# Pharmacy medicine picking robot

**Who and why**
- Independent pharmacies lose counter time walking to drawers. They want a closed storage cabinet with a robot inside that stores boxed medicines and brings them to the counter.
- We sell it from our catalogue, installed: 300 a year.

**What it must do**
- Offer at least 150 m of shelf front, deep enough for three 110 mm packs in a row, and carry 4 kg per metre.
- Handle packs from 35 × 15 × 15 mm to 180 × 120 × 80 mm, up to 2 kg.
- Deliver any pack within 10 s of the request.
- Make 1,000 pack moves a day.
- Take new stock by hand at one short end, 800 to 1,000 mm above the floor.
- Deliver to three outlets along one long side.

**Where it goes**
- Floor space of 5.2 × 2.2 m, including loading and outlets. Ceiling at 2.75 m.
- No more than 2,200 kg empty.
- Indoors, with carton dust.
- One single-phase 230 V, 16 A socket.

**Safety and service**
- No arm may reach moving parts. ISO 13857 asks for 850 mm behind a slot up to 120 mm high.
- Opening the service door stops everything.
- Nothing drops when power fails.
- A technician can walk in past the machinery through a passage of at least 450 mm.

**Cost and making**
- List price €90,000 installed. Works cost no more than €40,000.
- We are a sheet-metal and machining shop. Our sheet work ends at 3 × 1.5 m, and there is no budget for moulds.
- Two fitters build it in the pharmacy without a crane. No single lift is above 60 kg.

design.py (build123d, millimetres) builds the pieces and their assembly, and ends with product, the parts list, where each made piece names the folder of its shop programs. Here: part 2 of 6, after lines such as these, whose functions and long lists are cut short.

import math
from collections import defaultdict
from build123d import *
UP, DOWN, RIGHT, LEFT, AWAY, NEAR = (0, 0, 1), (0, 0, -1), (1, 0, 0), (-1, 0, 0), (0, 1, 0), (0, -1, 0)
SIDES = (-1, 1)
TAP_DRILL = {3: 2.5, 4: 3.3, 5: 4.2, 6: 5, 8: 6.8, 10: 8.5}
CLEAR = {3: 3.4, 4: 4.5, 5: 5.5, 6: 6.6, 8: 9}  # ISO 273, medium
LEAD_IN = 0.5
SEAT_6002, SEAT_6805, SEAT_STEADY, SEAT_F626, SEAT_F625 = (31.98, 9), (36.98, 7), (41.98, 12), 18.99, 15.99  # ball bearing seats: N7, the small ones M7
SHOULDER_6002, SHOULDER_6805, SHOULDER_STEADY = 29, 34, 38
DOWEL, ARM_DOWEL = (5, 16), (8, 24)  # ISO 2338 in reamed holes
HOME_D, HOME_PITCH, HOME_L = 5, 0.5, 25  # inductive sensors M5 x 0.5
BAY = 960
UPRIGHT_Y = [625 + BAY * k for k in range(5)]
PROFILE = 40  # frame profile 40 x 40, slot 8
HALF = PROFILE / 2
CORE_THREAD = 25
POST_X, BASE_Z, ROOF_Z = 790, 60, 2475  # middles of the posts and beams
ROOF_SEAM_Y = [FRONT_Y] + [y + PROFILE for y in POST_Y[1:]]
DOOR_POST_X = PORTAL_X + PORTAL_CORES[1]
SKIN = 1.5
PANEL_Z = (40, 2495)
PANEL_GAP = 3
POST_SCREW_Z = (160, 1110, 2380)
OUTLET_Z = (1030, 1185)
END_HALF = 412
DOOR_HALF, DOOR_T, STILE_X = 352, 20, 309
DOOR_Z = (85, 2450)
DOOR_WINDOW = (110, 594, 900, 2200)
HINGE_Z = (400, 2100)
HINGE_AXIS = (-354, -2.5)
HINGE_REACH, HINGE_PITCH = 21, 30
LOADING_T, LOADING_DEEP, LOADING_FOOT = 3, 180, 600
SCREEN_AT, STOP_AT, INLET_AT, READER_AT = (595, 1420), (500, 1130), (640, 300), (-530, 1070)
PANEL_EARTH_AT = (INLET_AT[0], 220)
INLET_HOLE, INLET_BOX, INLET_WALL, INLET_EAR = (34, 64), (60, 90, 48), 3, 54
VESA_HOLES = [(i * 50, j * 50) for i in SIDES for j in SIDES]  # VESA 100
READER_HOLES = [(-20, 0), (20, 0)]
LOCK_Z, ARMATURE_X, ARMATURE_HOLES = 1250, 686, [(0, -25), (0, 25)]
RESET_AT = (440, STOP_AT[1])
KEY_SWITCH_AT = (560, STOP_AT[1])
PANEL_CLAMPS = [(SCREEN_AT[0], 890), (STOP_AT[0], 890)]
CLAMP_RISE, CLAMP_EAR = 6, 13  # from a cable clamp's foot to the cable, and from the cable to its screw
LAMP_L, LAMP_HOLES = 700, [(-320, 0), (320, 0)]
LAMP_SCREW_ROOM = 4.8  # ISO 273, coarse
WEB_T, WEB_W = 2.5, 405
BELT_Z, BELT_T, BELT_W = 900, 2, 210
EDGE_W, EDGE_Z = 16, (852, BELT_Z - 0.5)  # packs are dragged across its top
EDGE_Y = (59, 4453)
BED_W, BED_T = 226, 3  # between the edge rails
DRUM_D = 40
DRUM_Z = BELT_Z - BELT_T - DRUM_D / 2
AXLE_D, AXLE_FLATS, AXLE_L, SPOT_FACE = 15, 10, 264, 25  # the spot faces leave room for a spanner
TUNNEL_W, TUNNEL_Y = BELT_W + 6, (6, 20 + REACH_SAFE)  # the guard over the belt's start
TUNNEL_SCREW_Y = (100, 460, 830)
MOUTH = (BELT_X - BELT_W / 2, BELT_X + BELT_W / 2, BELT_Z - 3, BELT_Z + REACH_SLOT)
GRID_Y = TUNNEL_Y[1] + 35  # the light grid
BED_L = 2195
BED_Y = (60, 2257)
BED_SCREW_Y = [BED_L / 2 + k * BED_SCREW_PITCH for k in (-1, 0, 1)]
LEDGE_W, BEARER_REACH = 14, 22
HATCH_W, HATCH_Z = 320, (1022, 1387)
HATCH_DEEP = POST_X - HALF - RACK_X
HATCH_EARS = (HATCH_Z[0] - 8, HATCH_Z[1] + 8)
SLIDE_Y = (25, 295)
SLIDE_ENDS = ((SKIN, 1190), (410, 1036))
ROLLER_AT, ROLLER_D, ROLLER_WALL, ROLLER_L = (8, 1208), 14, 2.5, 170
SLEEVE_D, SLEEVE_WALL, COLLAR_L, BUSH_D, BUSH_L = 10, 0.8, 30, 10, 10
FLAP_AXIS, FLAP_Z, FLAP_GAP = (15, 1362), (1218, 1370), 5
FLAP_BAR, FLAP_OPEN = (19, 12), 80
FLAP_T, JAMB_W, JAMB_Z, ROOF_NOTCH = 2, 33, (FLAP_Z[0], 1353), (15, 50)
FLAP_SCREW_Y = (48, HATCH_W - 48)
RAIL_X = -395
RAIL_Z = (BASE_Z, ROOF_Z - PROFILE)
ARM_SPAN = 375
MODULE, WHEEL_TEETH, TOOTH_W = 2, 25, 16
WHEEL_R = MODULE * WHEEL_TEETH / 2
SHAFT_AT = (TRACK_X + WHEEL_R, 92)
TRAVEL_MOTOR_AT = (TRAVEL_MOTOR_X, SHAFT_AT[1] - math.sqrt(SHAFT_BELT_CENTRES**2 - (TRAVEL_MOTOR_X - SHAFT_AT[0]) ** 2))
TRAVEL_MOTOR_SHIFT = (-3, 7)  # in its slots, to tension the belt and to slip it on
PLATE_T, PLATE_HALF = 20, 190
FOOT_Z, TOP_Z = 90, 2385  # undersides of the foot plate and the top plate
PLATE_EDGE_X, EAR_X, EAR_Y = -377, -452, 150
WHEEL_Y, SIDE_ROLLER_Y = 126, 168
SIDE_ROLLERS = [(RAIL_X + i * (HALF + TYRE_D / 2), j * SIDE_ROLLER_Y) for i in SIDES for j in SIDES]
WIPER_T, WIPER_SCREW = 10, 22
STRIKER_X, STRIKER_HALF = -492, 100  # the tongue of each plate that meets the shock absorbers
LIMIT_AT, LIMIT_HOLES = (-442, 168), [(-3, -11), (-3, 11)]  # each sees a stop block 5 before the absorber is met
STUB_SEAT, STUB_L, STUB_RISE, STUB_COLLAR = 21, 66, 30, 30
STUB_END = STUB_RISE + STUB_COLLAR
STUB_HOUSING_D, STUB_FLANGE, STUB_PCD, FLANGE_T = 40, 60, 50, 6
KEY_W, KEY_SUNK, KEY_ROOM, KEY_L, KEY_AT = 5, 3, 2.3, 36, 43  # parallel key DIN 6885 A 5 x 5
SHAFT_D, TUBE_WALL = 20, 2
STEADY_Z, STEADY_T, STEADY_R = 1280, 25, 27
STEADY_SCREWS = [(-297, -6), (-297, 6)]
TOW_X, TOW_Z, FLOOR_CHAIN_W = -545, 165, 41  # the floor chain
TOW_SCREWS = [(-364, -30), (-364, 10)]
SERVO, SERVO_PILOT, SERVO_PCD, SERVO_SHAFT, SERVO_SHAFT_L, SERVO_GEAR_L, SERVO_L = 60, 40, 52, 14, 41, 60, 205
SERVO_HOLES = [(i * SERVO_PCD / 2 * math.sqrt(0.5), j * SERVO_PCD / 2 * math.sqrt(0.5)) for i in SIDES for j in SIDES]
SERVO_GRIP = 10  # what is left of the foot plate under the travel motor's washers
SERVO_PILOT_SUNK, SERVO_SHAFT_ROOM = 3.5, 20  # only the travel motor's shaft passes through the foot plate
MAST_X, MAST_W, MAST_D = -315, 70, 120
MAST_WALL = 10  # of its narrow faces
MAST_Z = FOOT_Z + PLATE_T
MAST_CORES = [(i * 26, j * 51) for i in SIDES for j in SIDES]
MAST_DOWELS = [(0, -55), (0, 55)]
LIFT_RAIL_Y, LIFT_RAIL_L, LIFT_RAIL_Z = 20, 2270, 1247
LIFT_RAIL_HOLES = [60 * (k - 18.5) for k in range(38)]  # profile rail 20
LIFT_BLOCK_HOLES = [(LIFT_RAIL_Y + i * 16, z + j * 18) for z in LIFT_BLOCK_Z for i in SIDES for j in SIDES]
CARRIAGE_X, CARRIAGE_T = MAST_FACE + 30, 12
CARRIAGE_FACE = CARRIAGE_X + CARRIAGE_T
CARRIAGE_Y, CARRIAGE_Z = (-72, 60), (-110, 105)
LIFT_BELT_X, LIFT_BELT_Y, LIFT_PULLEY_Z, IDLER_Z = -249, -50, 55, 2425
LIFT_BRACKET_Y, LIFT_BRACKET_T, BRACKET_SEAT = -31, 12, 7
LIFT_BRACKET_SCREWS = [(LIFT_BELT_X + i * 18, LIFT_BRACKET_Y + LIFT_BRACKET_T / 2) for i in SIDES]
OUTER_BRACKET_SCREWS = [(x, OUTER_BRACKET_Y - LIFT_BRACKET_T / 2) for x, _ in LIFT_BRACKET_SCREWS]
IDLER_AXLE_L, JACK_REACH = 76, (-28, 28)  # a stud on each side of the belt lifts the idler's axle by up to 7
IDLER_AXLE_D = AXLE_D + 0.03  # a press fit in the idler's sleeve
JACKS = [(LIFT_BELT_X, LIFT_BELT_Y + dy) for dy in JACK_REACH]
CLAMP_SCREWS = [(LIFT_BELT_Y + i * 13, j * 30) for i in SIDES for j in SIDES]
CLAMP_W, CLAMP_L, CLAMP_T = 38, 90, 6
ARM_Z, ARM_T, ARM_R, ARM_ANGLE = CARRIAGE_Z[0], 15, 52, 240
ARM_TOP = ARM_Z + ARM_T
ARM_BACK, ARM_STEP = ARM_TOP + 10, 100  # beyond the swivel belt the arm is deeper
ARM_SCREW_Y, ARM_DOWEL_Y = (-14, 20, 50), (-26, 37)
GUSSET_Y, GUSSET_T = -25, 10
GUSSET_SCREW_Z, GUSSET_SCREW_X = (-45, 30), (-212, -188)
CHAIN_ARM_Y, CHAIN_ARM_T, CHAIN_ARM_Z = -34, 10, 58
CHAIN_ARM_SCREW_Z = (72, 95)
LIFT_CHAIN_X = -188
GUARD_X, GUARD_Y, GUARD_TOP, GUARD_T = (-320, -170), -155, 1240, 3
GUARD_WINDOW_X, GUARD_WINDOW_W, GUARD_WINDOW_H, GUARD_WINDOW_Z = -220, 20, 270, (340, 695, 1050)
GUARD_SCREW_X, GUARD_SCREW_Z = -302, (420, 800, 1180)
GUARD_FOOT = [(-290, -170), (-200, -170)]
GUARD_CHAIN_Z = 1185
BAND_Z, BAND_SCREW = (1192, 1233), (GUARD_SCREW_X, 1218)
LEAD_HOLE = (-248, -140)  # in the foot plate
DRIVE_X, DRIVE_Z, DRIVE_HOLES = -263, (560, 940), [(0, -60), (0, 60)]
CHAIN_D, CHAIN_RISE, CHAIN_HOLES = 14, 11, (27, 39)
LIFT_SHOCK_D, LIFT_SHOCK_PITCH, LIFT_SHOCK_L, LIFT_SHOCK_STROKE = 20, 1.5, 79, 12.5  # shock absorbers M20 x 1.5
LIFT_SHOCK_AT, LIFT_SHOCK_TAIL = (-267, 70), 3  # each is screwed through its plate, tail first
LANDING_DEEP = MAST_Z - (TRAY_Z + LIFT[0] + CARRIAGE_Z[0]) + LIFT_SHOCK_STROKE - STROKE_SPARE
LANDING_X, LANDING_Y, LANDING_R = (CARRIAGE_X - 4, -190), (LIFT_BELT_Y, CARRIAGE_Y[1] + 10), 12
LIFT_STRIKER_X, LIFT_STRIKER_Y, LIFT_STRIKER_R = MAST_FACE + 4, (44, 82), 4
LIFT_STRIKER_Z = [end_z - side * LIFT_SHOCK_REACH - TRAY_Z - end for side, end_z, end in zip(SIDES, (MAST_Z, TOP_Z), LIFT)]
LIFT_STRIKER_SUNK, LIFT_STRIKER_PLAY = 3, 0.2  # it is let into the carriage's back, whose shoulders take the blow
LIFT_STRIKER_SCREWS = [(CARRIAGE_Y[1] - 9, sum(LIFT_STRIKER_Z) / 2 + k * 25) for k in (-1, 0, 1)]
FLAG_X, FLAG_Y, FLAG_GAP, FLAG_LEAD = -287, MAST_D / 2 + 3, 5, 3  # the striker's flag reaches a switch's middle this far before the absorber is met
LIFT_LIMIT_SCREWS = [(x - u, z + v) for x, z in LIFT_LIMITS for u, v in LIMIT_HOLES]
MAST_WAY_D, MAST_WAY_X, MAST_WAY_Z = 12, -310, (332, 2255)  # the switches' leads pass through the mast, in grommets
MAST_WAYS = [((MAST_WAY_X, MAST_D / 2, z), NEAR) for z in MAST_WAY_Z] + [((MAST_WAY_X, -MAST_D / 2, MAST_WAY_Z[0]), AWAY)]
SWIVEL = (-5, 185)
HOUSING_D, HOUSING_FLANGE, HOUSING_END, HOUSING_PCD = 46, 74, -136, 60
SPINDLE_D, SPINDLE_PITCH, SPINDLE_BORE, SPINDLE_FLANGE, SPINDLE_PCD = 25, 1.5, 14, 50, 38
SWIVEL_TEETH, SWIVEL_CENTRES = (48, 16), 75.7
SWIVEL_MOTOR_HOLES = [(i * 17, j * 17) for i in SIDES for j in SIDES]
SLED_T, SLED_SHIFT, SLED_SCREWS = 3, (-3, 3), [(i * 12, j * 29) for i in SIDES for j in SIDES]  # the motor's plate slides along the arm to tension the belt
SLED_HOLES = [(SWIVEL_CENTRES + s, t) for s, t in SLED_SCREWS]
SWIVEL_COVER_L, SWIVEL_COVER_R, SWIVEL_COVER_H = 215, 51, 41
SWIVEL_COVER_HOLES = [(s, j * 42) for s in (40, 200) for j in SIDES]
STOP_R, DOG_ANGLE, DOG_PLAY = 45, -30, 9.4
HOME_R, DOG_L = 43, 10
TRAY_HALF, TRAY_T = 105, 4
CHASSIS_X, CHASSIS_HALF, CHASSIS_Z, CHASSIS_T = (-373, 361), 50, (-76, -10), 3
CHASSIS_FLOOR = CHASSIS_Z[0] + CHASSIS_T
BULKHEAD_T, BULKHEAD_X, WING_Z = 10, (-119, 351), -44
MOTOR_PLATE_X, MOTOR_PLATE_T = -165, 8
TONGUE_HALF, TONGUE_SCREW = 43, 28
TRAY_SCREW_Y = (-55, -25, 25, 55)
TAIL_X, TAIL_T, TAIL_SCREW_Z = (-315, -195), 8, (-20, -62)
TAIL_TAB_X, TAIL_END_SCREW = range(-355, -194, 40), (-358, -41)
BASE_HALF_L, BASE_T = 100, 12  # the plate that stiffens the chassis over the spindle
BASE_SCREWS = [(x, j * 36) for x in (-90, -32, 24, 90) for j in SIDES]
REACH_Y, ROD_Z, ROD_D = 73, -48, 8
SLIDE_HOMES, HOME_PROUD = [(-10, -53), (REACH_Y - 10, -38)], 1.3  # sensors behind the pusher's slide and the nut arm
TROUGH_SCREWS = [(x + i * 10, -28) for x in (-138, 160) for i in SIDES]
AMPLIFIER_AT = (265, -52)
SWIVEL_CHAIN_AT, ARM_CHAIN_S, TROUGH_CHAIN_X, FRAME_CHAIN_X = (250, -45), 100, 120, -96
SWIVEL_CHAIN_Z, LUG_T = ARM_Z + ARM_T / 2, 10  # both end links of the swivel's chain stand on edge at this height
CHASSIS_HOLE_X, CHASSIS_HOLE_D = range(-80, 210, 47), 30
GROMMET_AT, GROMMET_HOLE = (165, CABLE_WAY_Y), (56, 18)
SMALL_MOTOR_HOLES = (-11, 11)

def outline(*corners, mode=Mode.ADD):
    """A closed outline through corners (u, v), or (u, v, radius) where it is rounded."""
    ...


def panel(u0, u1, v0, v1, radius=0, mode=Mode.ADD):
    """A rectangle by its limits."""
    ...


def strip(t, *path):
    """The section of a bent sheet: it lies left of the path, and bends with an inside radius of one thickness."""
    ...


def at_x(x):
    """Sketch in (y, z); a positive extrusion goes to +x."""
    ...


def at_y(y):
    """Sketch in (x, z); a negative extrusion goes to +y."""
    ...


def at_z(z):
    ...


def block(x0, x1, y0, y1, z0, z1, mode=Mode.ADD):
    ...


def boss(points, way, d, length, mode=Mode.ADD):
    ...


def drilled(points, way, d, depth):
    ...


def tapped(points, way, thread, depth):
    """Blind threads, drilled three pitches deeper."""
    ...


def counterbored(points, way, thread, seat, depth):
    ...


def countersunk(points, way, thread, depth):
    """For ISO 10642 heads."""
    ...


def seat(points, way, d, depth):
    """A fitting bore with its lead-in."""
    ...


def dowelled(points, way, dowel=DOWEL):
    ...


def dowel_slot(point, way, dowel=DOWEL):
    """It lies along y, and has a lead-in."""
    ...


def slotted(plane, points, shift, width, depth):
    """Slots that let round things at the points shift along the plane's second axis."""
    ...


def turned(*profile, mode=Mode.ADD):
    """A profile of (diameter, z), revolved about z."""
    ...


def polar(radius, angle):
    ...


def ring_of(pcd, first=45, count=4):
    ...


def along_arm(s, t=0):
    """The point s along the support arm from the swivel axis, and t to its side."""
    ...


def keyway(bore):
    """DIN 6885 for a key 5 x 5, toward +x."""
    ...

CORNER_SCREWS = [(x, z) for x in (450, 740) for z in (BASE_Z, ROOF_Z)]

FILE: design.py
def corner_sheet(side, inner):
    """An end sheet whose lip closes the cabinet's corner; y = 0 lies on the frame."""
    outer = side * (POST_X + HALF + 2 * SKIN)
    path = [(side * inner, -SKIN), (outer, -SKIN), (outer, PROFILE - PANEL_GAP)]
    with BuildSketch(at_z(PANEL_Z[0])) as section:
        strip(SKIN, *path[::side])
    extrude(section.sketch, amount=PANEL_Z[1] - PANEL_Z[0], dir=UP)
    drilled([(side * x, 0, z) for x, z in CORNER_SCREWS], NEAR, CLEAR[6], SKIN)


def make_corner_panel():
    with BuildPart() as wall:
        corner_sheet(1, END_HALF + PANEL_GAP)
    return wall.part


LEDGE_SCREWS = [(x, z) for x in (MOUTH[0] + 20, MOUTH[1] - 20) for z in (LOADING_FOOT + 20, 835)]
READER_SCREWS = [(READER_AT[0] + x, READER_AT[1] + z) for x, z in READER_HOLES]
SCREEN_SCREWS = [(SCREEN_AT[0] + x, SCREEN_AT[1] + z) for x, z in VESA_HOLES]
INLET_SCREWS = [(INLET_AT[0], INLET_AT[1] + i * INLET_EAR) for i in SIDES]
HINGE_SCREW_Z = [z + i * HINGE_PITCH / 2 for z in HINGE_Z for i in SIDES]


def make_input_panel():
    with BuildPart() as wall:
        corner_sheet(-1, DOOR_HALF + 4)
        with BuildSketch(at_y(0)):
            panel(*MOUTH, 3)
        extrude(amount=SKIN, mode=Mode.SUBTRACT)
        drilled([(-DOOR_POST_X, 0, z) for z in HINGE_SCREW_Z] + [(x, 0, z) for x, z in LEDGE_SCREWS], NEAR, CLEAR[6], SKIN)
        drilled([(x, 0, z) for x, z in READER_SCREWS], NEAR, CLEAR[4], SKIN)
        drilled([(READER_AT[0], 0, READER_AT[1])], NEAR, 16, SKIN)
    return wall.part


def make_operator_panel():
    with BuildPart() as wall:
        corner_sheet(1, DOOR_HALF + 4)
        drilled([(DOOR_POST_X, 0, POST_SCREW_Z[1])], NEAR, CLEAR[6], SKIN)
        drilled([(x, 0, z) for x, z in SCREEN_SCREWS], NEAR, CLEAR[4], SKIN)  # VESA 100
        drilled([(PANEL_EARTH_AT[0], 0, PANEL_EARTH_AT[1])] + [(x + CLAMP_EAR, 0, z) for x, z in PANEL_CLAMPS], NEAR, CLEAR[4], SKIN)
        drilled([(x, 0, z) for x, z in (SCREEN_AT, STOP_AT, RESET_AT, KEY_SWITCH_AT)], NEAR, 22.3, SKIN)
        drilled([(x, 0, z) for x, z in INLET_SCREWS], NEAR, CLEAR[4], SKIN)
        with BuildSketch(at_y(0)):  # IEC 60320 C20 module
            with Locations(INLET_AT):
                Rectangle(*INLET_HOLE)
        extrude(amount=SKIN, mode=Mode.SUBTRACT)
    return wall.part


def make_loading_ledge():
    with BuildPart() as ledge:
        with BuildSketch(at_x(MOUTH[0])):
            strip(LOADING_T, (0, LOADING_FOOT), (0, BELT_Z), (-LOADING_DEEP, BELT_Z), (-LOADING_DEEP, BELT_Z - 20))
        extrude(amount=MOUTH[1] - MOUTH[0])
        drilled([(x, 0, z) for x, z in LEDGE_SCREWS], NEAR, CLEAR[6], LOADING_T)
    return ledge.part


HANDLE_SCREWS = [(2 * DOOR_HALF - 60, 1050 + i * 60) for i in SIDES]


def make_door():
    """x = 0 is the hinged edge, y = 0 the outer face."""
    with BuildPart() as door:
        with BuildSketch(at_x(0)):
            strip(SKIN, (DOOR_T, DOOR_Z[1]), (0, DOOR_Z[1]), (0, DOOR_Z[0]), (DOOR_T, DOOR_Z[0]))
        extrude(amount=2 * DOOR_HALF)
        with BuildSketch(at_y(0)):
            panel(*DOOR_WINDOW, 20)
        extrude(amount=-SKIN, mode=Mode.SUBTRACT)
        drilled([(HINGE_AXIS[0] + HINGE_REACH + DOOR_HALF, 0, z) for z in HINGE_SCREW_Z] + [(x, 0, z) for x, z in HANDLE_SCREWS], AWAY, CLEAR[6], SKIN)
        drilled([(ARMATURE_X, 0, LOCK_Z + z) for _, z in ARMATURE_HOLES], AWAY, CLEAR[4], SKIN)
    return door.part


def make_door_stile():
    with BuildPart() as stile:
        with BuildSketch():
            RectangleRounded(DOOR_T, DOOR_T, 2 * SKIN)
            RectangleRounded(DOOR_T - 2 * SKIN, DOOR_T - 2 * SKIN, SKIN, mode=Mode.SUBTRACT)
        extrude(amount=(DOOR_Z[1] - DOOR_Z[0]) / 2 - 5, both=True)
    return stile.part


def roof_screws(length):
    return [(side * POST_X, y) for side in SIDES for y in (90, length - 90)]


def roof_panel(length):
    with BuildPart() as roof:
        with BuildSketch():
            panel(-POST_X - HALF, POST_X + HALF, 1, length - 1, 2)
        extrude(amount=SKIN)
        drilled([(x, y, 0) for x, y in roof_screws(length)], UP, CLEAR[6], SKIN)
        drilled([(x, length / 2, 0) for x, _ in LAMP_HOLES], UP, LAMP_SCREW_ROOM, SKIN)
    return roof.part


def make_roof_panel():
    return roof_panel(BAY)


def make_front_roof_panel():
    return roof_panel(ROOF_SEAM_Y[1] - ROOF_SEAM_Y[0])


# ======== Infeed belt: x = 0 is its middle

def edge_rail(side):
    inner, outer, middle = side * BED_W / 2, side * (BED_W / 2 + EDGE_W), side * (BED_W + EDGE_W) / 2
    ledge, ledge_z = inner - side * LEDGE_W, BELT_Z - BELT_T - BED_T
    grooves = [corner for z in (DRUM_Z - 10, DRUM_Z + 8) for corner in ((outer, z - 1), (outer - side, z), (outer, z + 1))]
    with BuildPart() as rail:
        with BuildSketch(at_y(EDGE_Y[0])):
            outline((inner, EDGE_Z[0]), (outer, EDGE_Z[0]), *grooves, (outer, EDGE_Z[1], 2),
                    (inner, EDGE_Z[1]), (inner, ledge_z), (ledge, ledge_z), (ledge, ledge_z - 7), (inner, ledge_z - 7))
        extrude(amount=-(EDGE_Y[1] - EDGE_Y[0]))
        drilled([(inner - side * LEDGE_W / 2, y + dy, ledge_z) for y in BED_Y for dy in BED_SCREW_Y], DOWN, 4, 7)
        tapped([(middle, y - WEB_T / 2 - BEARER_REACH, EDGE_Z[0]) for y in UPRIGHT_Y], UP, 6, 12)
        tapped([(middle, EDGE_Y[0], DRUM_Z)], AWAY, 6, 25)
        tapped([(middle, y, EDGE_Z[1]) for y in (*TUNNEL_SCREW_Y, GRID_Y)], DOWN, 4, 10)
        tapped([(middle, EDGE_Y[1], DRUM_Z)], NEAR, 6, 25)
    return rail.part


def make_front_edge_rail():
    return edge_rail(1)


def make_rear_edge_rail():
    return edge_rail(-1)


BED_SCREWS = [(side * (BED_W - LEDGE_W) / 2, y) for side in SIDES for y in BED_SCREW_Y]
AXLE_SCREW_X = [side * (BED_W + EDGE_W) / 2 for side in SIDES]


def make_belt_bed():
    with BuildPart() as bed:
        with BuildSketch():
            panel(-BED_W / 2 + 0.4, BED_W / 2 - 0.4, 0, BED_L, 2)
        extrude(amount=-BED_T)
        countersunk([(x, y, 0) for x, y in BED_SCREWS], DOWN, 4, BED_T)
    return bed.part


def make_infeed_tunnel():
    """It covers the belt from the mouth on, further than an arm reaches."""
    x, brim, foot, top = TUNNEL_W / 2, BED_W / 2 + EDGE_W - 1, EDGE_Z[1], MOUTH[3]
    with BuildPart() as tunnel:
        with BuildSketch(at_y(TUNNEL_Y[1])):
            strip(SKIN, (-brim, foot), (-x, foot), (-x, top), (x, top), (x, foot), (brim, foot))
        extrude(amount=TUNNEL_Y[1] - TUNNEL_Y[0])
        drilled([(u, y, foot) for u in AXLE_SCREW_X for y in TUNNEL_SCREW_Y], UP, CLEAR[4], SKIN)
    return tunnel.part


def belt_axle(d, length, screws):
    """Along z, with a cross hole between two spot faces at each end for the tensioning screws."""
    with BuildPart() as axle:
        Cylinder(d / 2, length)
        for side in SIDES:
            drilled([(0, side * d / 2, z) for z in screws], (0, -side, 0), SPOT_FACE, (d - AXLE_FLATS) / 2)
        drilled([(0, -d / 2, z) for z in screws], AWAY, CLEAR[6], d)
    return axle.part


def make_belt_axle():
    return belt_axle(AXLE_D, AXLE_L, AXLE_SCREW_X)


def make_tail_roller():
    end = BELT_W / 2
    with BuildPart() as roller:
        turned((SHOULDER_6002, -end), (DRUM_D - 1, -end), (DRUM_D, -40), (DRUM_D, 40), (DRUM_D - 1, end), (SHOULDER_6002, end))
        for side in SIDES:
            seat([(0, 0, side * end)], (0, 0, -side), *SEAT_6002)
    return roller.part


# ======== Hatches

def hatch_side(inward):
    """Its front is folded inward, as a jamb beside the flap."""
    (z0, z1), outer = JAMB_Z, 0 if inward > 0 else SKIN
    with BuildSketch(at_y(0)) as shape:
        panel(0, HATCH_DEEP - SKIN, *HATCH_Z)
        panel(0, 3 * SKIN, z0 - SKIN, z1 + SKIN, mode=Mode.SUBTRACT)
    extrude(shape.sketch, amount=SKIN, dir=AWAY)
    with BuildSketch(at_z(z0)) as jamb:
        strip(SKIN, *[(0, outer + inward * JAMB_W), (0, outer), (20, outer)][::inward])
    extrude(jamb.sketch, amount=z1 - z0, dir=UP)
    drilled([(ROLLER_AT[0], 0, ROLLER_AT[1])], AWAY, CLEAR[3], SKIN)


def make_hatch_side():
    with BuildPart() as side:
        hatch_side(1)
        drilled([(FLAP_AXIS[0], 0, FLAP_AXIS[1])], AWAY, 7, SKIN)
    return side.part


def make_hatch_motor_side():
    with BuildPart() as side:
        hatch_side(-1)
        drilled([(FLAP_AXIS[0], 0, FLAP_AXIS[1])], AWAY, 14.4, SKIN)  # the flap motor
        drilled([(FLAP_AXIS[0], 0, FLAP_AXIS[1] + dz) for dz in SMALL_MOTOR_HOLES], AWAY, CLEAR[3], SKIN)
    return side.part


def make_hatch_roof():
    with BuildPart() as roof:
        with BuildSketch(at_y(SKIN)):
            strip(SKIN, (HATCH_DEEP - SKIN, HATCH_Z[1]), (0, HATCH_Z[1]), (0, FLAP_Z[1] + 3))
        extrude(amount=-(HATCH_W - 2 * SKIN))
        for ends in (ROOF_NOTCH, [HATCH_W - y for y in ROOF_NOTCH]):
            block(0, SKIN, *ends, FLAP_Z[1], HATCH_Z[1] - 7, Mode.SUBTRACT)
    return roof.part


def make_hatch_apron():
    with BuildPart() as apron:
        with BuildSketch(at_y(SKIN)):
            strip(SKIN, (0, ROLLER_AT[1] - ROLLER_D / 2 - 1), (0, HATCH_Z[0]), (HATCH_DEEP - SKIN, HATCH_Z[0]))
        extrude(amount=-(HATCH_W - 2 * SKIN))
    return apron.part


def slide_z(x):
    (x0, z0), (x1, z1) = SLIDE_ENDS
    return z0 + (z1 - z0) * (x - x0) / (x1 - x0)


def make_hatch_back():
    with BuildPart() as back:
        with BuildSketch(at_x(HATCH_DEEP - SKIN)):
            panel(-9, HATCH_W, HATCH_EARS[0] - 8, HATCH_EARS[1] + 8, 2)
            panel(SLIDE_Y[0] - 0.2, SLIDE_Y[1] + 0.2, slide_z(HATCH_DEEP) - 0.1, OUTLET_Z[1], mode=Mode.SUBTRACT)
        extrude(amount=SKIN)
        drilled([(HATCH_DEEP, 0, z) for z in HATCH_EARS], LEFT, CLEAR[6], SKIN)
    return back.part


def make_hatch_slide():
    with BuildPart() as chute:
        with BuildSketch(at_x(0)):
            strip(SKIN, (SLIDE_Y[0], 10), (SLIDE_Y[0], 0), (SLIDE_Y[1], 0), (SLIDE_Y[1], 10))
        extrude(amount=430)
    return chute.part


def make_flap():
    """Its screws lie flush, for the head's nose passes close by."""
    with BuildPart() as flap:
        with BuildSketch(at_x(0)):
            panel(JAMB_W + 2, HATCH_W - JAMB_W - 2, *FLAP_Z, 2)
        extrude(amount=FLAP_T)
        countersunk([(0, y, FLAP_AXIS[1]) for y in FLAP_SCREW_Y], RIGHT, 3, FLAP_T)
    return flap.part


def make_flap_bar():
    x, z = FLAP_AXIS
    with BuildPart() as bar:
        block(FLAP_T, FLAP_T + FLAP_BAR[0], FLAP_GAP, HATCH_W - FLAP_GAP, z - FLAP_BAR[1] / 2, z + FLAP_BAR[1] / 2)
        seat([(x, FLAP_GAP, z)], AWAY, 5, 14)
        seat([(x, HATCH_W - FLAP_GAP, z)], NEAR, 5, 20)
        tapped([(FLAP_T, y, z) for y in FLAP_SCREW_Y], RIGHT, 3, 9)
        drilled([(x, HATCH_W - 15, z - FLAP_BAR[1] / 2)], UP, 3, FLAP_BAR[1] / 2)
    return bar.part


def make_hatch_roller():
    with BuildPart() as roller:
        Cylinder(ROLLER_D / 2, ROLLER_L)
        Cylinder(ROLLER_D / 2 - ROLLER_WALL, ROLLER_L, mode=Mode.SUBTRACT)
        for side in SIDES:
            seat([(0, 0, side * ROLLER_L / 2)], (0, 0, -side), BUSH_D, BUSH_L)
    return roller.part


SLEEVE_L = (HATCH_W - 2 * SKIN - ROLLER_L) / 2 - COLLAR_L - 0.5


def axle_sleeve(length):
    with BuildPart() as sleeve:
        Cylinder(SLEEVE_D / 2, length)
        Cylinder(SLEEVE_D / 2 - SLEEVE_WALL, length, mode=Mode.SUBTRACT)
    return sleeve.part


def make_roller_sleeve():
    return axle_sleeve(SLEEVE_L)


def make_roller_collar():
    return axle_sleeve(COLLAR_L)


def make_roller_axle():
    end = HATCH_W / 2 - SKIN
    with BuildPart() as axle:
        Cylinder(ROD_D / 2, 2 * end)
        for side in SIDES:
            tapped([(0, 0, side * end)], (0, 0, -side), 3, 8)
    return axle.part

# ======== Mast and travel carriages: y = 0 is the mast's middle

def make_mast():
    x, y, length = MAST_W / 2, MAST_D / 2, TOP_Z - MAST_Z
    with BuildPart() as mast:
        with BuildSketch():
            RectangleRounded(MAST_W, MAST_D, 3)
            panel(3 - x, x - 3, 18 - y, y - 18, mode=Mode.SUBTRACT)
            panel(18 - x, x - 18, MAST_WALL - y, y - MAST_WALL, mode=Mode.SUBTRACT)
            panel(x - 12, x, LIFT_RAIL_Y - 10, LIFT_RAIL_Y + 10)  # pad for the rail's screws
            panel(x, x + 3, LIFT_RAIL_Y + 10, LIFT_RAIL_Y + 15)  # the rail lies against this shoulder
            with Locations(*[(u, side * y) for u in (-26, -16, -7, 27) for side in SIDES]):
                Rectangle(3, 2, mode=Mode.SUBTRACT)
            with Locations((x, -30), (x, -10), (-x, -30), (-x, 0), (-x, 30)):
                Rectangle(2, 5, mode=Mode.SUBTRACT)
            with Locations(*MAST_CORES):
                Circle(TAP_DRILL[8] / 2, mode=Mode.SUBTRACT)
        extrude(amount=length)
        tapped([(u, v, 0) for u, v in MAST_CORES], UP, 8, CORE_THREAD)
        tapped([(u, v, length) for u, v in MAST_CORES], DOWN, 8, CORE_THREAD)
        drilled([(x, LIFT_RAIL_Y, LIFT_RAIL_Z + z - MAST_Z) for z in LIFT_RAIL_HOLES], LEFT, 5, 12)
        drilled([(GUARD_SCREW_X - MAST_X, -y, z - MAST_Z) for z in GUARD_SCREW_Z], AWAY, 5, 10)
        tapped([(u - MAST_X, y, STEADY_Z + z - MAST_Z) for u, z in STEADY_SCREWS], NEAR, 5, 10)
        drilled([(u - MAST_X, y, z - MAST_Z) for u, z in LIFT_LIMIT_SCREWS], NEAR, 4, 10)
        for (u, v, z), way in MAST_WAYS:
            seat([(u - MAST_X, v, z - MAST_Z)], way, MAST_WAY_D, MAST_WALL)
        dowelled([(u, v, 0) for u, v in MAST_DOWELS], UP)
        dowelled([(u, v, length) for u, v in MAST_DOWELS], DOWN)
    return mast.part


PLATE_SLOT, PLATE_DOWEL = [(MAST_X + x, y, 0) for x, y in MAST_DOWELS]
PLATE_SHOCK = (*LIFT_SHOCK_AT, 0)
STUB_SCREWS = [(SHAFT_AT[0] + x, SHAFT_AT[1] + y) for x, y in ring_of(STUB_PCD)]


def carriage_plate(way, *right_side):
    """What foot plate and top plate share; z = 0 lies on the mast's end, and the plate lies the given way from it."""
    far, back = way[2] * PLATE_T, (0, 0, -way[2])
    left_side = [(EAR_X, PLATE_HALF, 8), (EAR_X, EAR_Y, 4), (PLATE_EDGE_X, EAR_Y, 7), (PLATE_EDGE_X, STRIKER_HALF, 7), (STRIKER_X, STRIKER_HALF, 3)]
    with BuildSketch() as shape:
        outline(*right_side, (-310, PLATE_HALF, 10), *left_side, *[(x, -y, r) for x, y, r in left_side[::-1]])
        panel(LIFT_BELT_X - 26, LIFT_BELT_X + 26, LIFT_BELT_Y - 12, LIFT_BELT_Y + 12, 7, mode=Mode.SUBTRACT)
        panel(STRIKER_X + 28, RAIL_X, 30 - STRIKER_HALF, STRIKER_HALF - 30, 12, mode=Mode.SUBTRACT)
    extrude(shape.sketch, amount=PLATE_T, dir=way)
    seat([(*SHAFT_AT, 0)], way, STUB_HOUSING_D, PLATE_T)
    tapped([(x, y, 0) for x, y in STUB_SCREWS], way, 4, 12)
    dowelled([PLATE_DOWEL], way)
    dowel_slot(PLATE_SLOT, way)
    drilled([(x, y, 0) for x, y in SIDE_ROLLERS], way, 10, PLATE_T)
    seat([PLATE_SHOCK], way, LIFT_SHOCK_D, PLATE_T)
    (x0, x1), (y0, y1) = LANDING_X, LANDING_Y
    with BuildSketch() as landing:
        outline((x0, y0), (x1, y0), (x1, y1), (x0, y1, LANDING_R))
    extrude(landing.sketch, amount=LANDING_DEEP, dir=way, mode=Mode.SUBTRACT)
    counterbored([(MAST_X + x, y, far) for x, y in MAST_CORES], back, 8, 9, PLATE_T)
    for side in SIDES:
        tapped([(RAIL_X + i * WIPER_SCREW, side * PLATE_HALF, far / 2) for i in SIDES], (0, -side, 0), 5, 13)


def make_foot_plate():
    motor_screws = [(TRAVEL_MOTOR_AT[0] + x, TRAVEL_MOTOR_AT[1] + y) for x, y in SERVO_HOLES]
    with BuildPart() as plate:
        carriage_plate(DOWN, (-166, -PLATE_HALF, 22), (-166, GUARD_Y, 10), (-208, GUARD_Y, 7), (-208, 20, 20))  # the lift chain's loop dips past it behind the guard
        slotted(at_z(-SERVO_PILOT_SUNK), [TRAVEL_MOTOR_AT], TRAVEL_MOTOR_SHIFT, SERVO_PILOT + 0.2, SERVO_PILOT_SUNK)
        slotted(at_z(-PLATE_T), [TRAVEL_MOTOR_AT], TRAVEL_MOTOR_SHIFT, SERVO_SHAFT_ROOM, PLATE_T)
        slotted(at_z(-PLATE_T), motor_screws, TRAVEL_MOTOR_SHIFT, CLEAR[5], PLATE_T)
        slotted(at_z(-PLATE_T), [TRAVEL_MOTOR_AT], TRAVEL_MOTOR_SHIFT, SERVO_PCD + 12, PLATE_T - SERVO_GRIP)
        counterbored([(x, y, 0) for x, y in LIFT_BRACKET_SCREWS], DOWN, 6, LANDING_DEEP + BRACKET_SEAT, PLATE_T)
        counterbored([(x, y, 0) for x, y in OUTER_BRACKET_SCREWS], DOWN, 6, BRACKET_SEAT, PLATE_T)
        drilled([(*LEAD_HOLE, 0)], DOWN, 22, PLATE_T)
        drilled([(x, y, 0) for x, y in GUARD_FOOT + TOW_SCREWS], DOWN, 6, PLATE_T)
        tapped([(LIMIT_AT[0] + x, side * LIMIT_AT[1] + y, 0) for x, y in LIMIT_HOLES for side in SIDES], DOWN, 4, 10)
        tapped([(PLATE_EDGE_X, side * WHEEL_Y, -PLATE_T / 2) for side in SIDES], RIGHT, 10, 18)
    return plate.part


def make_top_plate():
    with BuildPart() as plate:
        carriage_plate(UP, (-310, -PLATE_HALF, 10), (-208, -75, 20), (-208, 20, 20))
        drilled([(x, y, 0) for x, y in JACKS], UP, 6, PLATE_T)
    return plate.part


def make_wiper():
    gap, drop = HALF + 0.3, FOOT_Z + PLATE_T / 2 - RAIL_Z[0]
    with BuildPart() as wiper:
        with BuildSketch(at_y(0)):
            outline((-34, 10, 4), (-34, -34, 3), (-gap, -34), (-gap, gap - drop + 3.5, 3.5), (gap, gap - drop + 3.5, 3.5), (gap, -34), (34, -34, 3), (34, 10, 4))
        extrude(amount=-WIPER_T)
        counterbored([(i * WIPER_SCREW, WIPER_T, 0) for i in SIDES], NEAR, 5, 5.5, WIPER_T)
    return wiper.part


def make_stub_shaft():
    with BuildPart() as stub:
        turned((0, -STUB_L), (SERVO_SHAFT - 1, -STUB_L), (SERVO_SHAFT, LEAD_IN - STUB_L), (SERVO_SHAFT, -STUB_SEAT), (15, 0.5 - STUB_SEAT), (15, STUB_RISE),
               (SHAFT_D, STUB_RISE), (SHAFT_D, STUB_END - LEAD_IN), (SHAFT_D - 1, STUB_END), (0, STUB_END))
        with BuildSketch(at_x(SERVO_SHAFT / 2 - KEY_SUNK)):
            with Locations((0, -KEY_AT)):
                SlotOverall(KEY_L, KEY_W, rotation=90)
        extrude(amount=KEY_SUNK, mode=Mode.SUBTRACT)
    return stub.part


def bearing_housing(d, ends, flange, flange_z, bearing, shoulder):
    """A flanged sleeve that slips into a bore of d, with a ball bearing in each end."""
    (z0, z1), d = ends, d - 0.04
    turned((shoulder, z0), (d - 1, z0), (d, z0 + LEAD_IN), (d, flange_z), (flange, flange_z), (flange, flange_z + FLANGE_T),
           (d, flange_z + FLANGE_T), (d, z1 - LEAD_IN), (d - 1, z1), (shoulder, z1))
    seat([(0, 0, z1)], DOWN, *bearing)
    seat([(0, 0, z0)], UP, *bearing)


def make_stub_housing():
    with BuildPart() as housing:
        bearing_housing(STUB_HOUSING_D, (-PLATE_T, STUB_RISE), STUB_FLANGE, 0, SEAT_6002, SHOULDER_6002)
        drilled([(x, y, 0) for x, y in ring_of(STUB_PCD)], UP, CLEAR[4], FLANGE_T)
    return housing.part


def make_coupling_shaft():
    with BuildPart() as tube:
        with BuildSketch():
            Circle(SHAFT_D / 2)
            Circle(SHAFT_D / 2 - TUBE_WALL, mode=Mode.SUBTRACT)
        extrude(amount=TOP_Z - MAST_Z - 2 * STUB_END - 2)
    return tube.part


WHEEL_BACKLASH, WHEEL_HUB = 0.2, (30, 9)


def make_toothed_wheel():
    base, root, tip = WHEEL_R * math.cos(math.radians(20)), WHEEL_R - 1.25 * MODULE, WHEEL_R + MODULE
    involute = lambda r: math.tan(math.acos(base / r)) - math.acos(base / r)
    half = lambda r: math.degrees((math.pi * MODULE / 2 - WHEEL_BACKLASH) / (2 * WHEEL_R) + involute(WHEEL_R) - involute(max(r, base)))
    step = 360 / WHEEL_TEETH
    with BuildPart() as wheel:
        with BuildSketch():
            with BuildLine():
                for k in range(WHEEL_TEETH):
                    flank = lambda r, side: polar(r, k * step + side * half(r))
                    for side in SIDES:
                        Line(flank(root, side), flank(base, side))
                        ThreePointArc(flank(base, side), flank(WHEEL_R, side), flank(tip, side))
                    ThreePointArc(flank(tip, -1), polar(tip, k * step), flank(tip, 1))
                    ThreePointArc(flank(root, 1), polar(root, (k + 0.5) * step), polar(root, (k + 1) * step - half(root)))
            make_face()
        extrude(amount=TOOTH_W)
        boss([(0, 0, TOOTH_W)], UP, *WHEEL_HUB)
        seat([(0, 0, TOOTH_W + WHEEL_HUB[1])], DOWN, SERVO_SHAFT, TOOTH_W + WHEEL_HUB[1])
        keyway(SERVO_SHAFT)
        drilled([(WHEEL_HUB[0] / 2, 0, TOOTH_W + WHEEL_HUB[1] / 2)], LEFT, 4, 7)
    return wheel.part


def make_shaft_steady():
    (x, y), face, r, top = SHAFT_AT, MAST_D / 2, STEADY_R, STEADY_T / 2
    with BuildPart() as steady:
        with BuildSketch():
            outline((x - r, face, 8), (-292, face), (-292, y), (x + r - 1, y, 3.5), (x + r - 1, y + r, r - 4), (x - r, y + r, r))
        extrude(amount=top, both=True)
        drilled([(x, y, top)], DOWN, SHOULDER_STEADY, STEADY_T)
        seat([(x, y, top)], DOWN, *SEAT_STEADY)
        drilled([(u, face, z) for u, z in STEADY_SCREWS], AWAY, CLEAR[5], y - face)
    return steady.part


def make_lift_motor_bracket():
    top = FOOT_Z - LIFT_PULLEY_Z
    with BuildPart() as bracket:
        with BuildSketch(at_y(0)):
            outline((-33, top), (-33, -32, 6), (33, -32, 6), (33, top))
        extrude(amount=-LIFT_BRACKET_T)
        drilled([(0, 0, 0)], AWAY, SERVO_PILOT + 0.1, LIFT_BRACKET_T)
        drilled([(x, 0, z) for x, z in SERVO_HOLES], AWAY, CLEAR[5], LIFT_BRACKET_T)
        tapped([(x - LIFT_BELT_X, LIFT_BRACKET_T / 2, top) for x, y in LIFT_BRACKET_SCREWS], DOWN, 6, 9)
    return bracket.part


def make_lift_bearing_bracket():
    top = FOOT_Z - LIFT_PULLEY_Z
    with BuildPart() as bracket:
        with BuildSketch(at_y(0)):
            outline((-26, top), (-26, -26, 14), (26, -26, 14), (26, top))
        extrude(amount=LIFT_BRACKET_T)
        drilled([(0, 0, 0)], NEAR, SHOULDER_6805, LIFT_BRACKET_T)
        seat([(0, 0, 0)], NEAR, *SEAT_6805)
        tapped([(x - LIFT_BELT_X, -LIFT_BRACKET_T / 2, top) for x, y in OUTER_BRACKET_SCREWS], DOWN, 6, 9)
    return bracket.part


def make_idler_axle():
    return belt_axle(IDLER_AXLE_D, IDLER_AXLE_L, JACK_REACH)


def make_tow_bracket():
    top = TOW_Z - CHAIN_RISE
    with BuildPart() as bracket:
        with BuildSketch(at_y(25)):
            strip(GUARD_T, (TOW_X - 24, top - GUARD_T), (-383, top - GUARD_T), (-383, MAST_Z), (-353, MAST_Z))
        extrude(amount=70)
        drilled([(x, y, MAST_Z) for x, y in TOW_SCREWS], UP, CLEAR[6], GUARD_T)
        drilled([(TOW_X, 25 - s, top) for s in CHAIN_HOLES], DOWN, 3, GUARD_T)
    return bracket.part


DRIVE_SCREWS = [(DRIVE_X, z + dz) for z in DRIVE_Z for _, dz in DRIVE_HOLES]
GUARD_CHAIN_SCREWS = [(LIFT_CHAIN_X, GUARD_CHAIN_Z + s) for s in CHAIN_HOLES]


def make_mast_frame():
    """The black half-height frame: it guards the lift chain and carries the servo drives."""
    (left, right), t, face = GUARD_X, GUARD_T, -MAST_D / 2
    with BuildPart() as guard:
        with BuildSketch(at_y(GUARD_Y)):
            panel(left + 2 * t, right - 2 * t, MAST_Z + 4 * t, GUARD_TOP - 4 * t)
        extrude(amount=-t)
        with BuildSketch(at_z(MAST_Z + 4 * t)):
            strip(t, (right - 20, GUARD_Y), (right, GUARD_Y), (right, GUARD_Y + 70))
        extrude(amount=GUARD_TOP - MAST_Z - 8 * t)
        with BuildSketch(at_z(350)):
            strip(t, (left + 28, face), (left, face), (left, GUARD_Y), (left + 20, GUARD_Y))
        extrude(amount=GUARD_TOP - 4 * t - 350)
        with BuildSketch(at_x(left + 3 * t)):
            strip(t, (GUARD_Y + 30, GUARD_TOP), (GUARD_Y, GUARD_TOP), (GUARD_Y, MAST_Z + t), (GUARD_Y - 26, MAST_Z + t))
        extrude(amount=right - left - 6 * t)
        with BuildSketch(at_y(GUARD_Y)):
            with Locations(*[(GUARD_WINDOW_X, z) for z in GUARD_WINDOW_Z]):
                RectangleRounded(GUARD_WINDOW_W, GUARD_WINDOW_H, 3)
        extrude(amount=-t, mode=Mode.SUBTRACT)
        drilled([(GUARD_SCREW_X, GUARD_Y, z) for z in GUARD_SCREW_Z], AWAY, 11, t)  # for the driver
        drilled([(GUARD_SCREW_X, face, z) for z in GUARD_SCREW_Z], NEAR, CLEAR[5], t)
        drilled([(x, y, MAST_Z) for x, y in GUARD_FOOT], UP, CLEAR[6], t)
        drilled([(x, GUARD_Y, z) for x, z in DRIVE_SCREWS], AWAY, CLEAR[4], t)
        drilled([(x, GUARD_Y, z) for x, z in GUARD_CHAIN_SCREWS], AWAY, CLEAR[3], t)
        drilled([(BAND_SCREW[0], GUARD_Y, BAND_SCREW[1])], AWAY, 3, t)
    return guard.part


def make_frame_band():
    """It doubles the frame's top, where the lift chain hangs."""
    with BuildPart() as band:
        with BuildSketch(at_y(GUARD_Y)):
            panel(GUARD_X[0] + GUARD_T, GUARD_X[1] - GUARD_T, *BAND_Z, 3)
        extrude(amount=SKIN)
        drilled([(x, GUARD_Y, z) for x, z in (*GUARD_CHAIN_SCREWS, BAND_SCREW)], NEAR, CLEAR[3], SKIN)
    return band.part


# ======== Lift carriage: z = 0 is the tray's top

CARRIAGE_DOWELS = [(CARRIAGE_T, y, (ARM_Z + ARM_BACK) / 2) for y in ARM_DOWEL_Y]
CARRIAGE_SLOT, CARRIAGE_DOWEL = CARRIAGE_DOWELS
ARM_DOWELS = [(CARRIAGE_FACE, y - ARM_SPAN, z) for _, y, z in CARRIAGE_DOWELS]


def make_lift_carriage():
    (y0, y1), (z0, z1) = CARRIAGE_Y, CARRIAGE_Z
    behind = [(y, ARM_Z + ARM_T / 2) for y in ARM_SCREW_Y] + [(GUSSET_Y, z) for z in GUSSET_SCREW_Z] + [(CHAIN_ARM_Y, z) for z in CHAIN_ARM_SCREW_Z]
    with BuildPart() as plate:
        with BuildSketch(at_x(0)):
            outline((-34, z0, 4), (y1, z0, 4), (y1, z1, 10), (-44, z1, 4), (-44, 62, 10), (y0, 48, 8), (y0, -48, 8), (-34, -72, 12))
        extrude(amount=CARRIAGE_T)
        counterbored([(CARRIAGE_T, y, z) for y, z in LIFT_BLOCK_HOLES], LEFT, 5, 5.5, CARRIAGE_T)
        counterbored([(0, y, z) for y, z in behind], RIGHT, 5, 5.5, CARRIAGE_T)
        drilled([(0, y, z) for y, z in CLAMP_SCREWS], RIGHT, 5, CARRIAGE_T)
        dowelled([CARRIAGE_DOWEL], LEFT, ARM_DOWEL)
        dowel_slot(CARRIAGE_SLOT, LEFT, ARM_DOWEL)
        with BuildSketch(at_x(0)):  # the striker's seat
            panel(*LIFT_STRIKER_Y, *LIFT_STRIKER_Z, LIFT_STRIKER_R)
            offset(amount=LIFT_STRIKER_PLAY)
        extrude(amount=LIFT_STRIKER_SUNK, mode=Mode.SUBTRACT)
        drilled([(0, y, z) for y, z in LIFT_STRIKER_SCREWS], RIGHT, CLEAR[6], CARRIAGE_T)
    return plate.part


def make_lift_striker():
    """Its ends meet the shock absorbers, and its flag reaches behind the mast to the limit switches."""
    face = CARRIAGE_X + LIFT_STRIKER_SUNK
    with BuildPart() as striker:
        with BuildSketch(at_x(FLAG_X)):
            panel(*LIFT_STRIKER_Y, *LIFT_STRIKER_Z, LIFT_STRIKER_R)
        extrude(amount=face - FLAG_X)
        block(FLAG_X, LIFT_STRIKER_X, LIFT_STRIKER_Y[0], FLAG_Y, *LIFT_STRIKER_Z, Mode.SUBTRACT)
        tapped([(face, y, z) for y, z in LIFT_STRIKER_SCREWS], LEFT, 6, 14)
    return striker.part


def clamp_plate(thickness):
    with BuildPart() as plate:
        with BuildSketch(at_x(0)):
            with Locations((LIFT_BELT_Y, 0)):
                RectangleRounded(CLAMP_W, CLAMP_L, 3)
        extrude(amount=thickness)
        drilled([(0, y, z) for y, z in CLAMP_SCREWS], RIGHT, CLEAR[5], thickness)
    return plate.part


def make_belt_clamp():
    return clamp_plate(CLAMP_T)


def make_gusset():
    with BuildPart() as gusset:
        with BuildSketch(at_y(GUSSET_Y)):
            outline((CARRIAGE_FACE, ARM_BACK), (-176, ARM_BACK), (-176, -66, 4), (-200, -58, 10), (-203, -10, 40), (-219, 14, 40), (-221, 52, 8), (CARRIAGE_FACE, 52))
        extrude(amount=GUSSET_T / 2, both=True)
        tapped([(CARRIAGE_FACE, GUSSET_Y, z) for z in GUSSET_SCREW_Z], RIGHT, 5, 11)
        tapped([(x, GUSSET_Y, ARM_BACK) for x in GUSSET_SCREW_X], UP, 5, 12)
    return gusset.part


def make_chain_arm():
    with BuildPart() as arm:
        with BuildSketch(at_y(CHAIN_ARM_Y)):
            outline((CARRIAGE_FACE, 62), (-214, 62, 6), (-204, 76, 8), (-179, 76, 4), (-179, CARRIAGE_Z[1], 4), (CARRIAGE_FACE, CARRIAGE_Z[1]))
        extrude(amount=CHAIN_ARM_T / 2, both=True)
        tapped([(CARRIAGE_FACE, CHAIN_ARM_Y, z) for z in CHAIN_ARM_SCREW_Z], RIGHT, 5, 11)
        drilled([(LIFT_CHAIN_X, CHAIN_ARM_Y - CHAIN_ARM_T / 2, CHAIN_ARM_Z + s) for s in CHAIN_HOLES], AWAY, 3, CHAIN_ARM_T)
    return arm.part


STOP_PINS = [polar(STOP_R, DOG_ANGLE + end + side * DOG_PLAY) for side, end in zip(SIDES, SWIVEL)]
SWIVEL_HOME = (*polar(HOME_R, DOG_ANGLE), ARM_Z)


def make_support_arm():
    """About the swivel axis."""
    root = GUSSET_Y - GUSSET_T - ARM_SPAN
    with BuildPart() as arm:
        with BuildSketch(at_z(ARM_Z)):
            outline((*along_arm(-ARM_R, ARM_R), ARM_R), (*along_arm(-ARM_R, -ARM_R), ARM_R), (*along_arm(235, -ARM_R), 120), (*along_arm(305, -34), 120),
                    (CARRIAGE_FACE, CARRIAGE_Y[1] - ARM_SPAN + 4), (CARRIAGE_FACE, root), (-168, root, 8), (-160, root + 45, 60), (*along_arm(310, 32), 90), (*along_arm(235, ARM_R), 120))
            with Locations(along_arm(300)):
                SlotOverall(110, 26, rotation=ARM_ANGLE, mode=Mode.SUBTRACT)
        extrude(amount=ARM_BACK - ARM_Z)
        with BuildSketch(at_z(ARM_TOP)):
            Rectangle(2 * ARM_STEP, 3 * ARM_R, rotation=ARM_ANGLE)
        extrude(amount=ARM_BACK - ARM_TOP, mode=Mode.SUBTRACT)
        with BuildSketch(at_z(ARM_Z)):  # lightening pocket
            with Locations(along_arm(168)):
                RectangleRounded(124, 60, 10, rotation=ARM_ANGLE)
        extrude(amount=10, mode=Mode.SUBTRACT)
        seat([(0, 0, ARM_Z)], UP, HOUSING_D, ARM_T)
        slotted(Plane((*along_arm(SWIVEL_CENTRES), ARM_Z), (*along_arm(0, -1), 0), UP), [(0, 0)], SLED_SHIFT, 31, ARM_T)
        drilled([(x, y, ARM_Z) for x, y in ring_of(HOUSING_PCD, ARM_ANGLE + 45)] + [(*along_arm(*p), ARM_Z) for p in SWIVEL_COVER_HOLES[:2] + SLED_HOLES], UP, 4, ARM_T)
        tapped([(*along_arm(*p), ARM_Z) for p in SWIVEL_COVER_HOLES[2:]], UP, 4, 14)
        drilled([(x, y, ARM_Z) for x, y in STOP_PINS], UP, 6, ARM_T)
        drilled([SWIVEL_HOME], UP, HOME_D, ARM_T)
        dowelled(ARM_DOWELS, RIGHT, ARM_DOWEL)
        counterbored([(x, GUSSET_Y - ARM_SPAN, ARM_Z) for x in GUSSET_SCREW_X], UP, 5, 15.5, ARM_BACK - ARM_Z)
        tapped([(CARRIAGE_FACE, y - ARM_SPAN, ARM_Z + ARM_T / 2) for y in ARM_SCREW_Y], RIGHT, 5, 15)
        tapped([(*along_arm(ARM_CHAIN_S - s, ARM_R), SWIVEL_CHAIN_Z) for s in CHAIN_HOLES], (*along_arm(0, -1), 0), 3, 6)
    return arm.part


# ======== Swivel

def make_swivel_housing():
    with BuildPart() as housing:
        bearing_housing(HOUSING_D, (HOUSING_END, ARM_TOP), HOUSING_FLANGE, ARM_Z - FLANGE_T, SEAT_6805, SHOULDER_6805)
        drilled([(x, y, ARM_Z) for x, y in ring_of(HOUSING_PCD, ARM_ANGLE + 45)], DOWN, CLEAR[4], FLANGE_T)
    return housing.part


def make_motor_sled():
    """x runs along the arm, z = 0 lies on its underside."""
    with BuildPart() as sled:
        with BuildSketch():
            outline((-23.5, -28, 2), (-21, -37, 3), (24, -37, 3), (24, 37, 3), (-21, 37, 3), (-23.5, 28, 2))
            Circle(15.1, mode=Mode.SUBTRACT)
            with Locations(*SLED_SCREWS):
                SlotCenterToCenter(SLED_SHIFT[1] - SLED_SHIFT[0], CLEAR[4], mode=Mode.SUBTRACT)
        extrude(amount=-SLED_T)
        countersunk([(s, t, 0) for s, t in SWIVEL_MOTOR_HOLES], DOWN, 4, SLED_T)
    return sled.part


SPINDLE_END, SPINDLE_SEAT, SPINDLE_TOP = HOUSING_END - 9, CHASSIS_Z[0] - 5, CHASSIS_FLOOR + 6


def make_swivel_spindle():
    """Its end is threaded M25 x 1.5 for the lock nut. It slips through both bearings, and its top is a pilot for the head's base."""
    d, top = SPINDLE_D - 0.01, SPINDLE_TOP
    with BuildPart() as spindle:
        turned((SPINDLE_BORE, SPINDLE_END), (d - 2, SPINDLE_END), (d, SPINDLE_END + 1), (d, SPINDLE_SEAT), (SPINDLE_FLANGE, SPINDLE_SEAT), (SPINDLE_FLANGE, CHASSIS_Z[0]),
               (d - 0.03, CHASSIS_Z[0]), (d - 0.03, top - LEAD_IN), (d - 1, top), (SPINDLE_BORE, top))
        drilled([(x, y, SPINDLE_SEAT) for x, y in ring_of(SPINDLE_PCD)], UP, CLEAR[4], 5)
    return spindle.part


def make_swivel_cover():
    """x runs along the arm, z = 0 is the arm's underside."""
    r, wall = SWIVEL_COVER_R, 2.5
    with BuildPart() as cover:
        with BuildSketch():
            outline((-r, -r, r), (SWIVEL_COVER_L, -r, 6), (SWIVEL_COVER_L, r, 6), (-r, r, r))
        extrude(amount=-SWIVEL_COVER_H)
        fillet(cover.edges().group_by(Axis.Z)[0], 2)
        boss([(0, 0, -SWIVEL_COVER_H)], DOWN, 56, 6)
        with BuildSketch():
            outline((wall - r, wall - r, r - wall), (SWIVEL_COVER_L - wall, wall - r, 4), (SWIVEL_COVER_L - wall, r - wall, 4), (wall - r, r - wall, r - wall))
            with Locations(*SWIVEL_COVER_HOLES):
                Circle(7.5, mode=Mode.SUBTRACT)
        extrude(amount=wall - SWIVEL_COVER_H, mode=Mode.SUBTRACT)
        drilled([(0, 0, wall - SWIVEL_COVER_H)], DOWN, 56 - 2 * wall, 6)
        drilled([(x, y, -SWIVEL_COVER_H) for x, y in SWIVEL_COVER_HOLES], UP, 10, SWIVEL_COVER_H - 4)
        drilled([(x, y, 0) for x, y in SWIVEL_COVER_HOLES], DOWN, CLEAR[4], 4)
        with BuildSketch(at_y(r)):  # vents
            with Locations(*[(110 + 9 * k, -19) for k in range(5)]):
                SlotOverall(24, 3, rotation=60)
        extrude(amount=wall, mode=Mode.SUBTRACT)
        block(SWIVEL_COVER_L - wall, SWIVEL_COVER_L, -14, 14, -23, 0, Mode.SUBTRACT)  # for the leads
    return cover.part


# ======== Head

CROSS_PLATE_X = [MOTOR_PLATE_X + MOTOR_PLATE_T / 2] + [x + BULKHEAD_T / 2 for x in BULKHEAD_X]
BAR_X = (BULKHEAD_X[0] + BULKHEAD_T, BULKHEAD_X[1])
DOG_AT = polar(STOP_R, DOG_ANGLE)
LUG_X, LUG_Y = SWIVEL_CHAIN_AT[0] - CHAIN_RISE - LUG_T / 2, SWIVEL_CHAIN_AT[1] + sum(CHAIN_HOLES) / 2
LUG_SCREWS = [(LUG_X, LUG_Y + i * 10) for i in SIDES]
TAIL_BLOCK_SCREWS = [(x, z) for x in TAIL_X for z in TAIL_SCREW_Z]
TAIL_COVER_SCREWS = [(x, TAIL_SCREW_Z[1]) for x in TAIL_TAB_X if x not in TAIL_X] + [TAIL_END_SCREW]
AMPLIFIER_SCREWS = [(AMPLIFIER_AT[0] + i * 29, AMPLIFIER_AT[1]) for i in SIDES]

def make_chassis():
    (x0, x1), (z0, z1), y = CHASSIS_X, CHASSIS_Z, CHASSIS_HALF
    with BuildPart() as chassis:
        with BuildSketch(at_x(x0)):
            strip(CHASSIS_T, (-y, z1), (-y, z0), (y, z0), (y, z1))
        extrude(amount=x1 - x0)
        with BuildSketch(at_y(0)):
            panel(MOTOR_PLATE_X - 18, BAR_X[0] + 2, WING_Z - 2, 0, 1.5)
            panel(BAR_X[1] - 2, x1 + 5, WING_Z - 2, 0, 1.5)
            outline((x0, z1 - 8), (x0 + 8, z1), (x0, z1))
            with Locations(*[(x, -44) for x in CHASSIS_HOLE_X], (322, -44)):
                Circle(CHASSIS_HOLE_D / 2)
            with Locations(*TAIL_BLOCK_SCREWS):
                Circle(CLEAR[4] / 2)
            with Locations(*TAIL_COVER_SCREWS):
                Circle(3 / 2)
        extrude(amount=y, both=True, mode=Mode.SUBTRACT)
        drilled([(0, 0, z0)], UP, SPINDLE_D + 0.4, CHASSIS_T)
        drilled([(u, v, z0) for u, v in ring_of(SPINDLE_PCD) + LUG_SCREWS] + [(x, i * TONGUE_SCREW, z0) for x in CROSS_PLATE_X for i in SIDES], UP, CLEAR[4], CHASSIS_T)
        drilled([(u, v, z0) for u, v in TROUGH_SCREWS], UP, 3, CHASSIS_T)
        drilled([(*DOG_AT, z0)], UP, CLEAR[5], CHASSIS_T)
        countersunk([(u, v, z0) for u, v in BASE_SCREWS], UP, 4, CHASSIS_T)
        drilled([(x, -y, z) for x, z in AMPLIFIER_SCREWS], AWAY, 3, CHASSIS_T)
        with BuildSketch(at_z(z0)):  # the head's cable comes up here
            with Locations(GROMMET_AT):
                SlotOverall(*GROMMET_HOLE)
        extrude(amount=CHASSIS_T, mode=Mode.SUBTRACT)
    return chassis.part


def make_head_base():
    with BuildPart() as base:
        with BuildSketch():
            RectangleRounded(2 * BASE_HALF_L, 2 * TONGUE_HALF, 4)
            with Locations((-70, 0), (70, 0)):
                RectangleRounded(36, 48, 10, mode=Mode.SUBTRACT)
        extrude(amount=BASE_T)
        seat([(0, 0, 0)], UP, SPINDLE_D, BASE_T)
        counterbored([(x, y, BASE_T) for x, y in ring_of(SPINDLE_PCD)], DOWN, 4, 4.5, BASE_T)
        drilled([(x, y, 0) for x, y in BASE_SCREWS], UP, 4, BASE_T)
        drilled([(*DOG_AT, 0)], UP, 5, BASE_T)
    return base.part


def make_chain_lug():
    foot = SWIVEL_CHAIN_Z - CHAIN_RISE
    with BuildPart() as lug:
        with BuildSketch(at_x(LUG_X)):
            outline((LUG_Y - 16, CHASSIS_Z[0]), (LUG_Y - 30, foot + 2 * CHAIN_RISE, 4), (LUG_Y - 30, foot, 4), (LUG_Y + 16, foot, 4), (LUG_Y + 16, CHASSIS_Z[0]))
        extrude(amount=LUG_T / 2, both=True)
        tapped([(x, y, CHASSIS_Z[0]) for x, y in LUG_SCREWS], DOWN, 4, 9)
        drilled([(LUG_X - LUG_T / 2, SWIVEL_CHAIN_AT[1] + s, SWIVEL_CHAIN_Z) for s in CHAIN_HOLES], RIGHT, 3, LUG_T)
    return lug.part


def make_tail_cover():
    x0, x1, top, foot = CHASSIS_X[0], TAIL_X[1] + 10, CHASSIS_Z[1], CHASSIS_Z[0] + 2 * CHASSIS_T
    with BuildPart() as cover:
        with BuildSketch(at_y(0)):
            outline((x1, top, 2), (x0 + 8, top, 2), (x0, top - 8, 2), (x0, -50, 4), (x0 + 10, foot, 2), (x1, foot, 2))
            for left, right in zip(TAIL_TAB_X, TAIL_TAB_X[1:]):
                panel(left + 9, right - 9, foot - 5, foot + 8, 2, mode=Mode.SUBTRACT)
        extrude(amount=SKIN / 2, both=True)
        for points, d in ((TAIL_BLOCK_SCREWS, 4), (TAIL_COVER_SCREWS, 3)):
            drilled([(x, -SKIN / 2, z) for x, z in points], AWAY, CLEAR[d], SKIN)
    return cover.part


def cross_plate(y0, y1, thickness):
    """A plate that stands in the chassis and carries the tray; x = 0 is its middle."""
    with BuildSketch(at_x(-thickness / 2)) as shape:
        outline((y0, -TRAY_T), (y0, WING_Z, 4), (-TONGUE_HALF, WING_Z, 3.5), (-TONGUE_HALF, CHASSIS_FLOOR), (TONGUE_HALF, CHASSIS_FLOOR), (TONGUE_HALF, WING_Z, 3.5), (y1, WING_Z, 4), (y1, -TRAY_T))
        with Locations((-30, -39), (30, -39)):  # cable ways
            SlotOverall(38, 18, rotation=90, mode=Mode.SUBTRACT)
    extrude(shape.sketch, amount=thickness, dir=RIGHT)
    tapped([(0, y, -TRAY_T) for y in TRAY_SCREW_Y], DOWN, 3, 8)
    tapped([(0, i * TONGUE_SCREW, CHASSIS_FLOOR) for i in SIDES], UP, 4, 9)


BULKHEAD_HOMES = [(BULKHEAD_T / 2, -y, z) for y, z in SLIDE_HOMES]
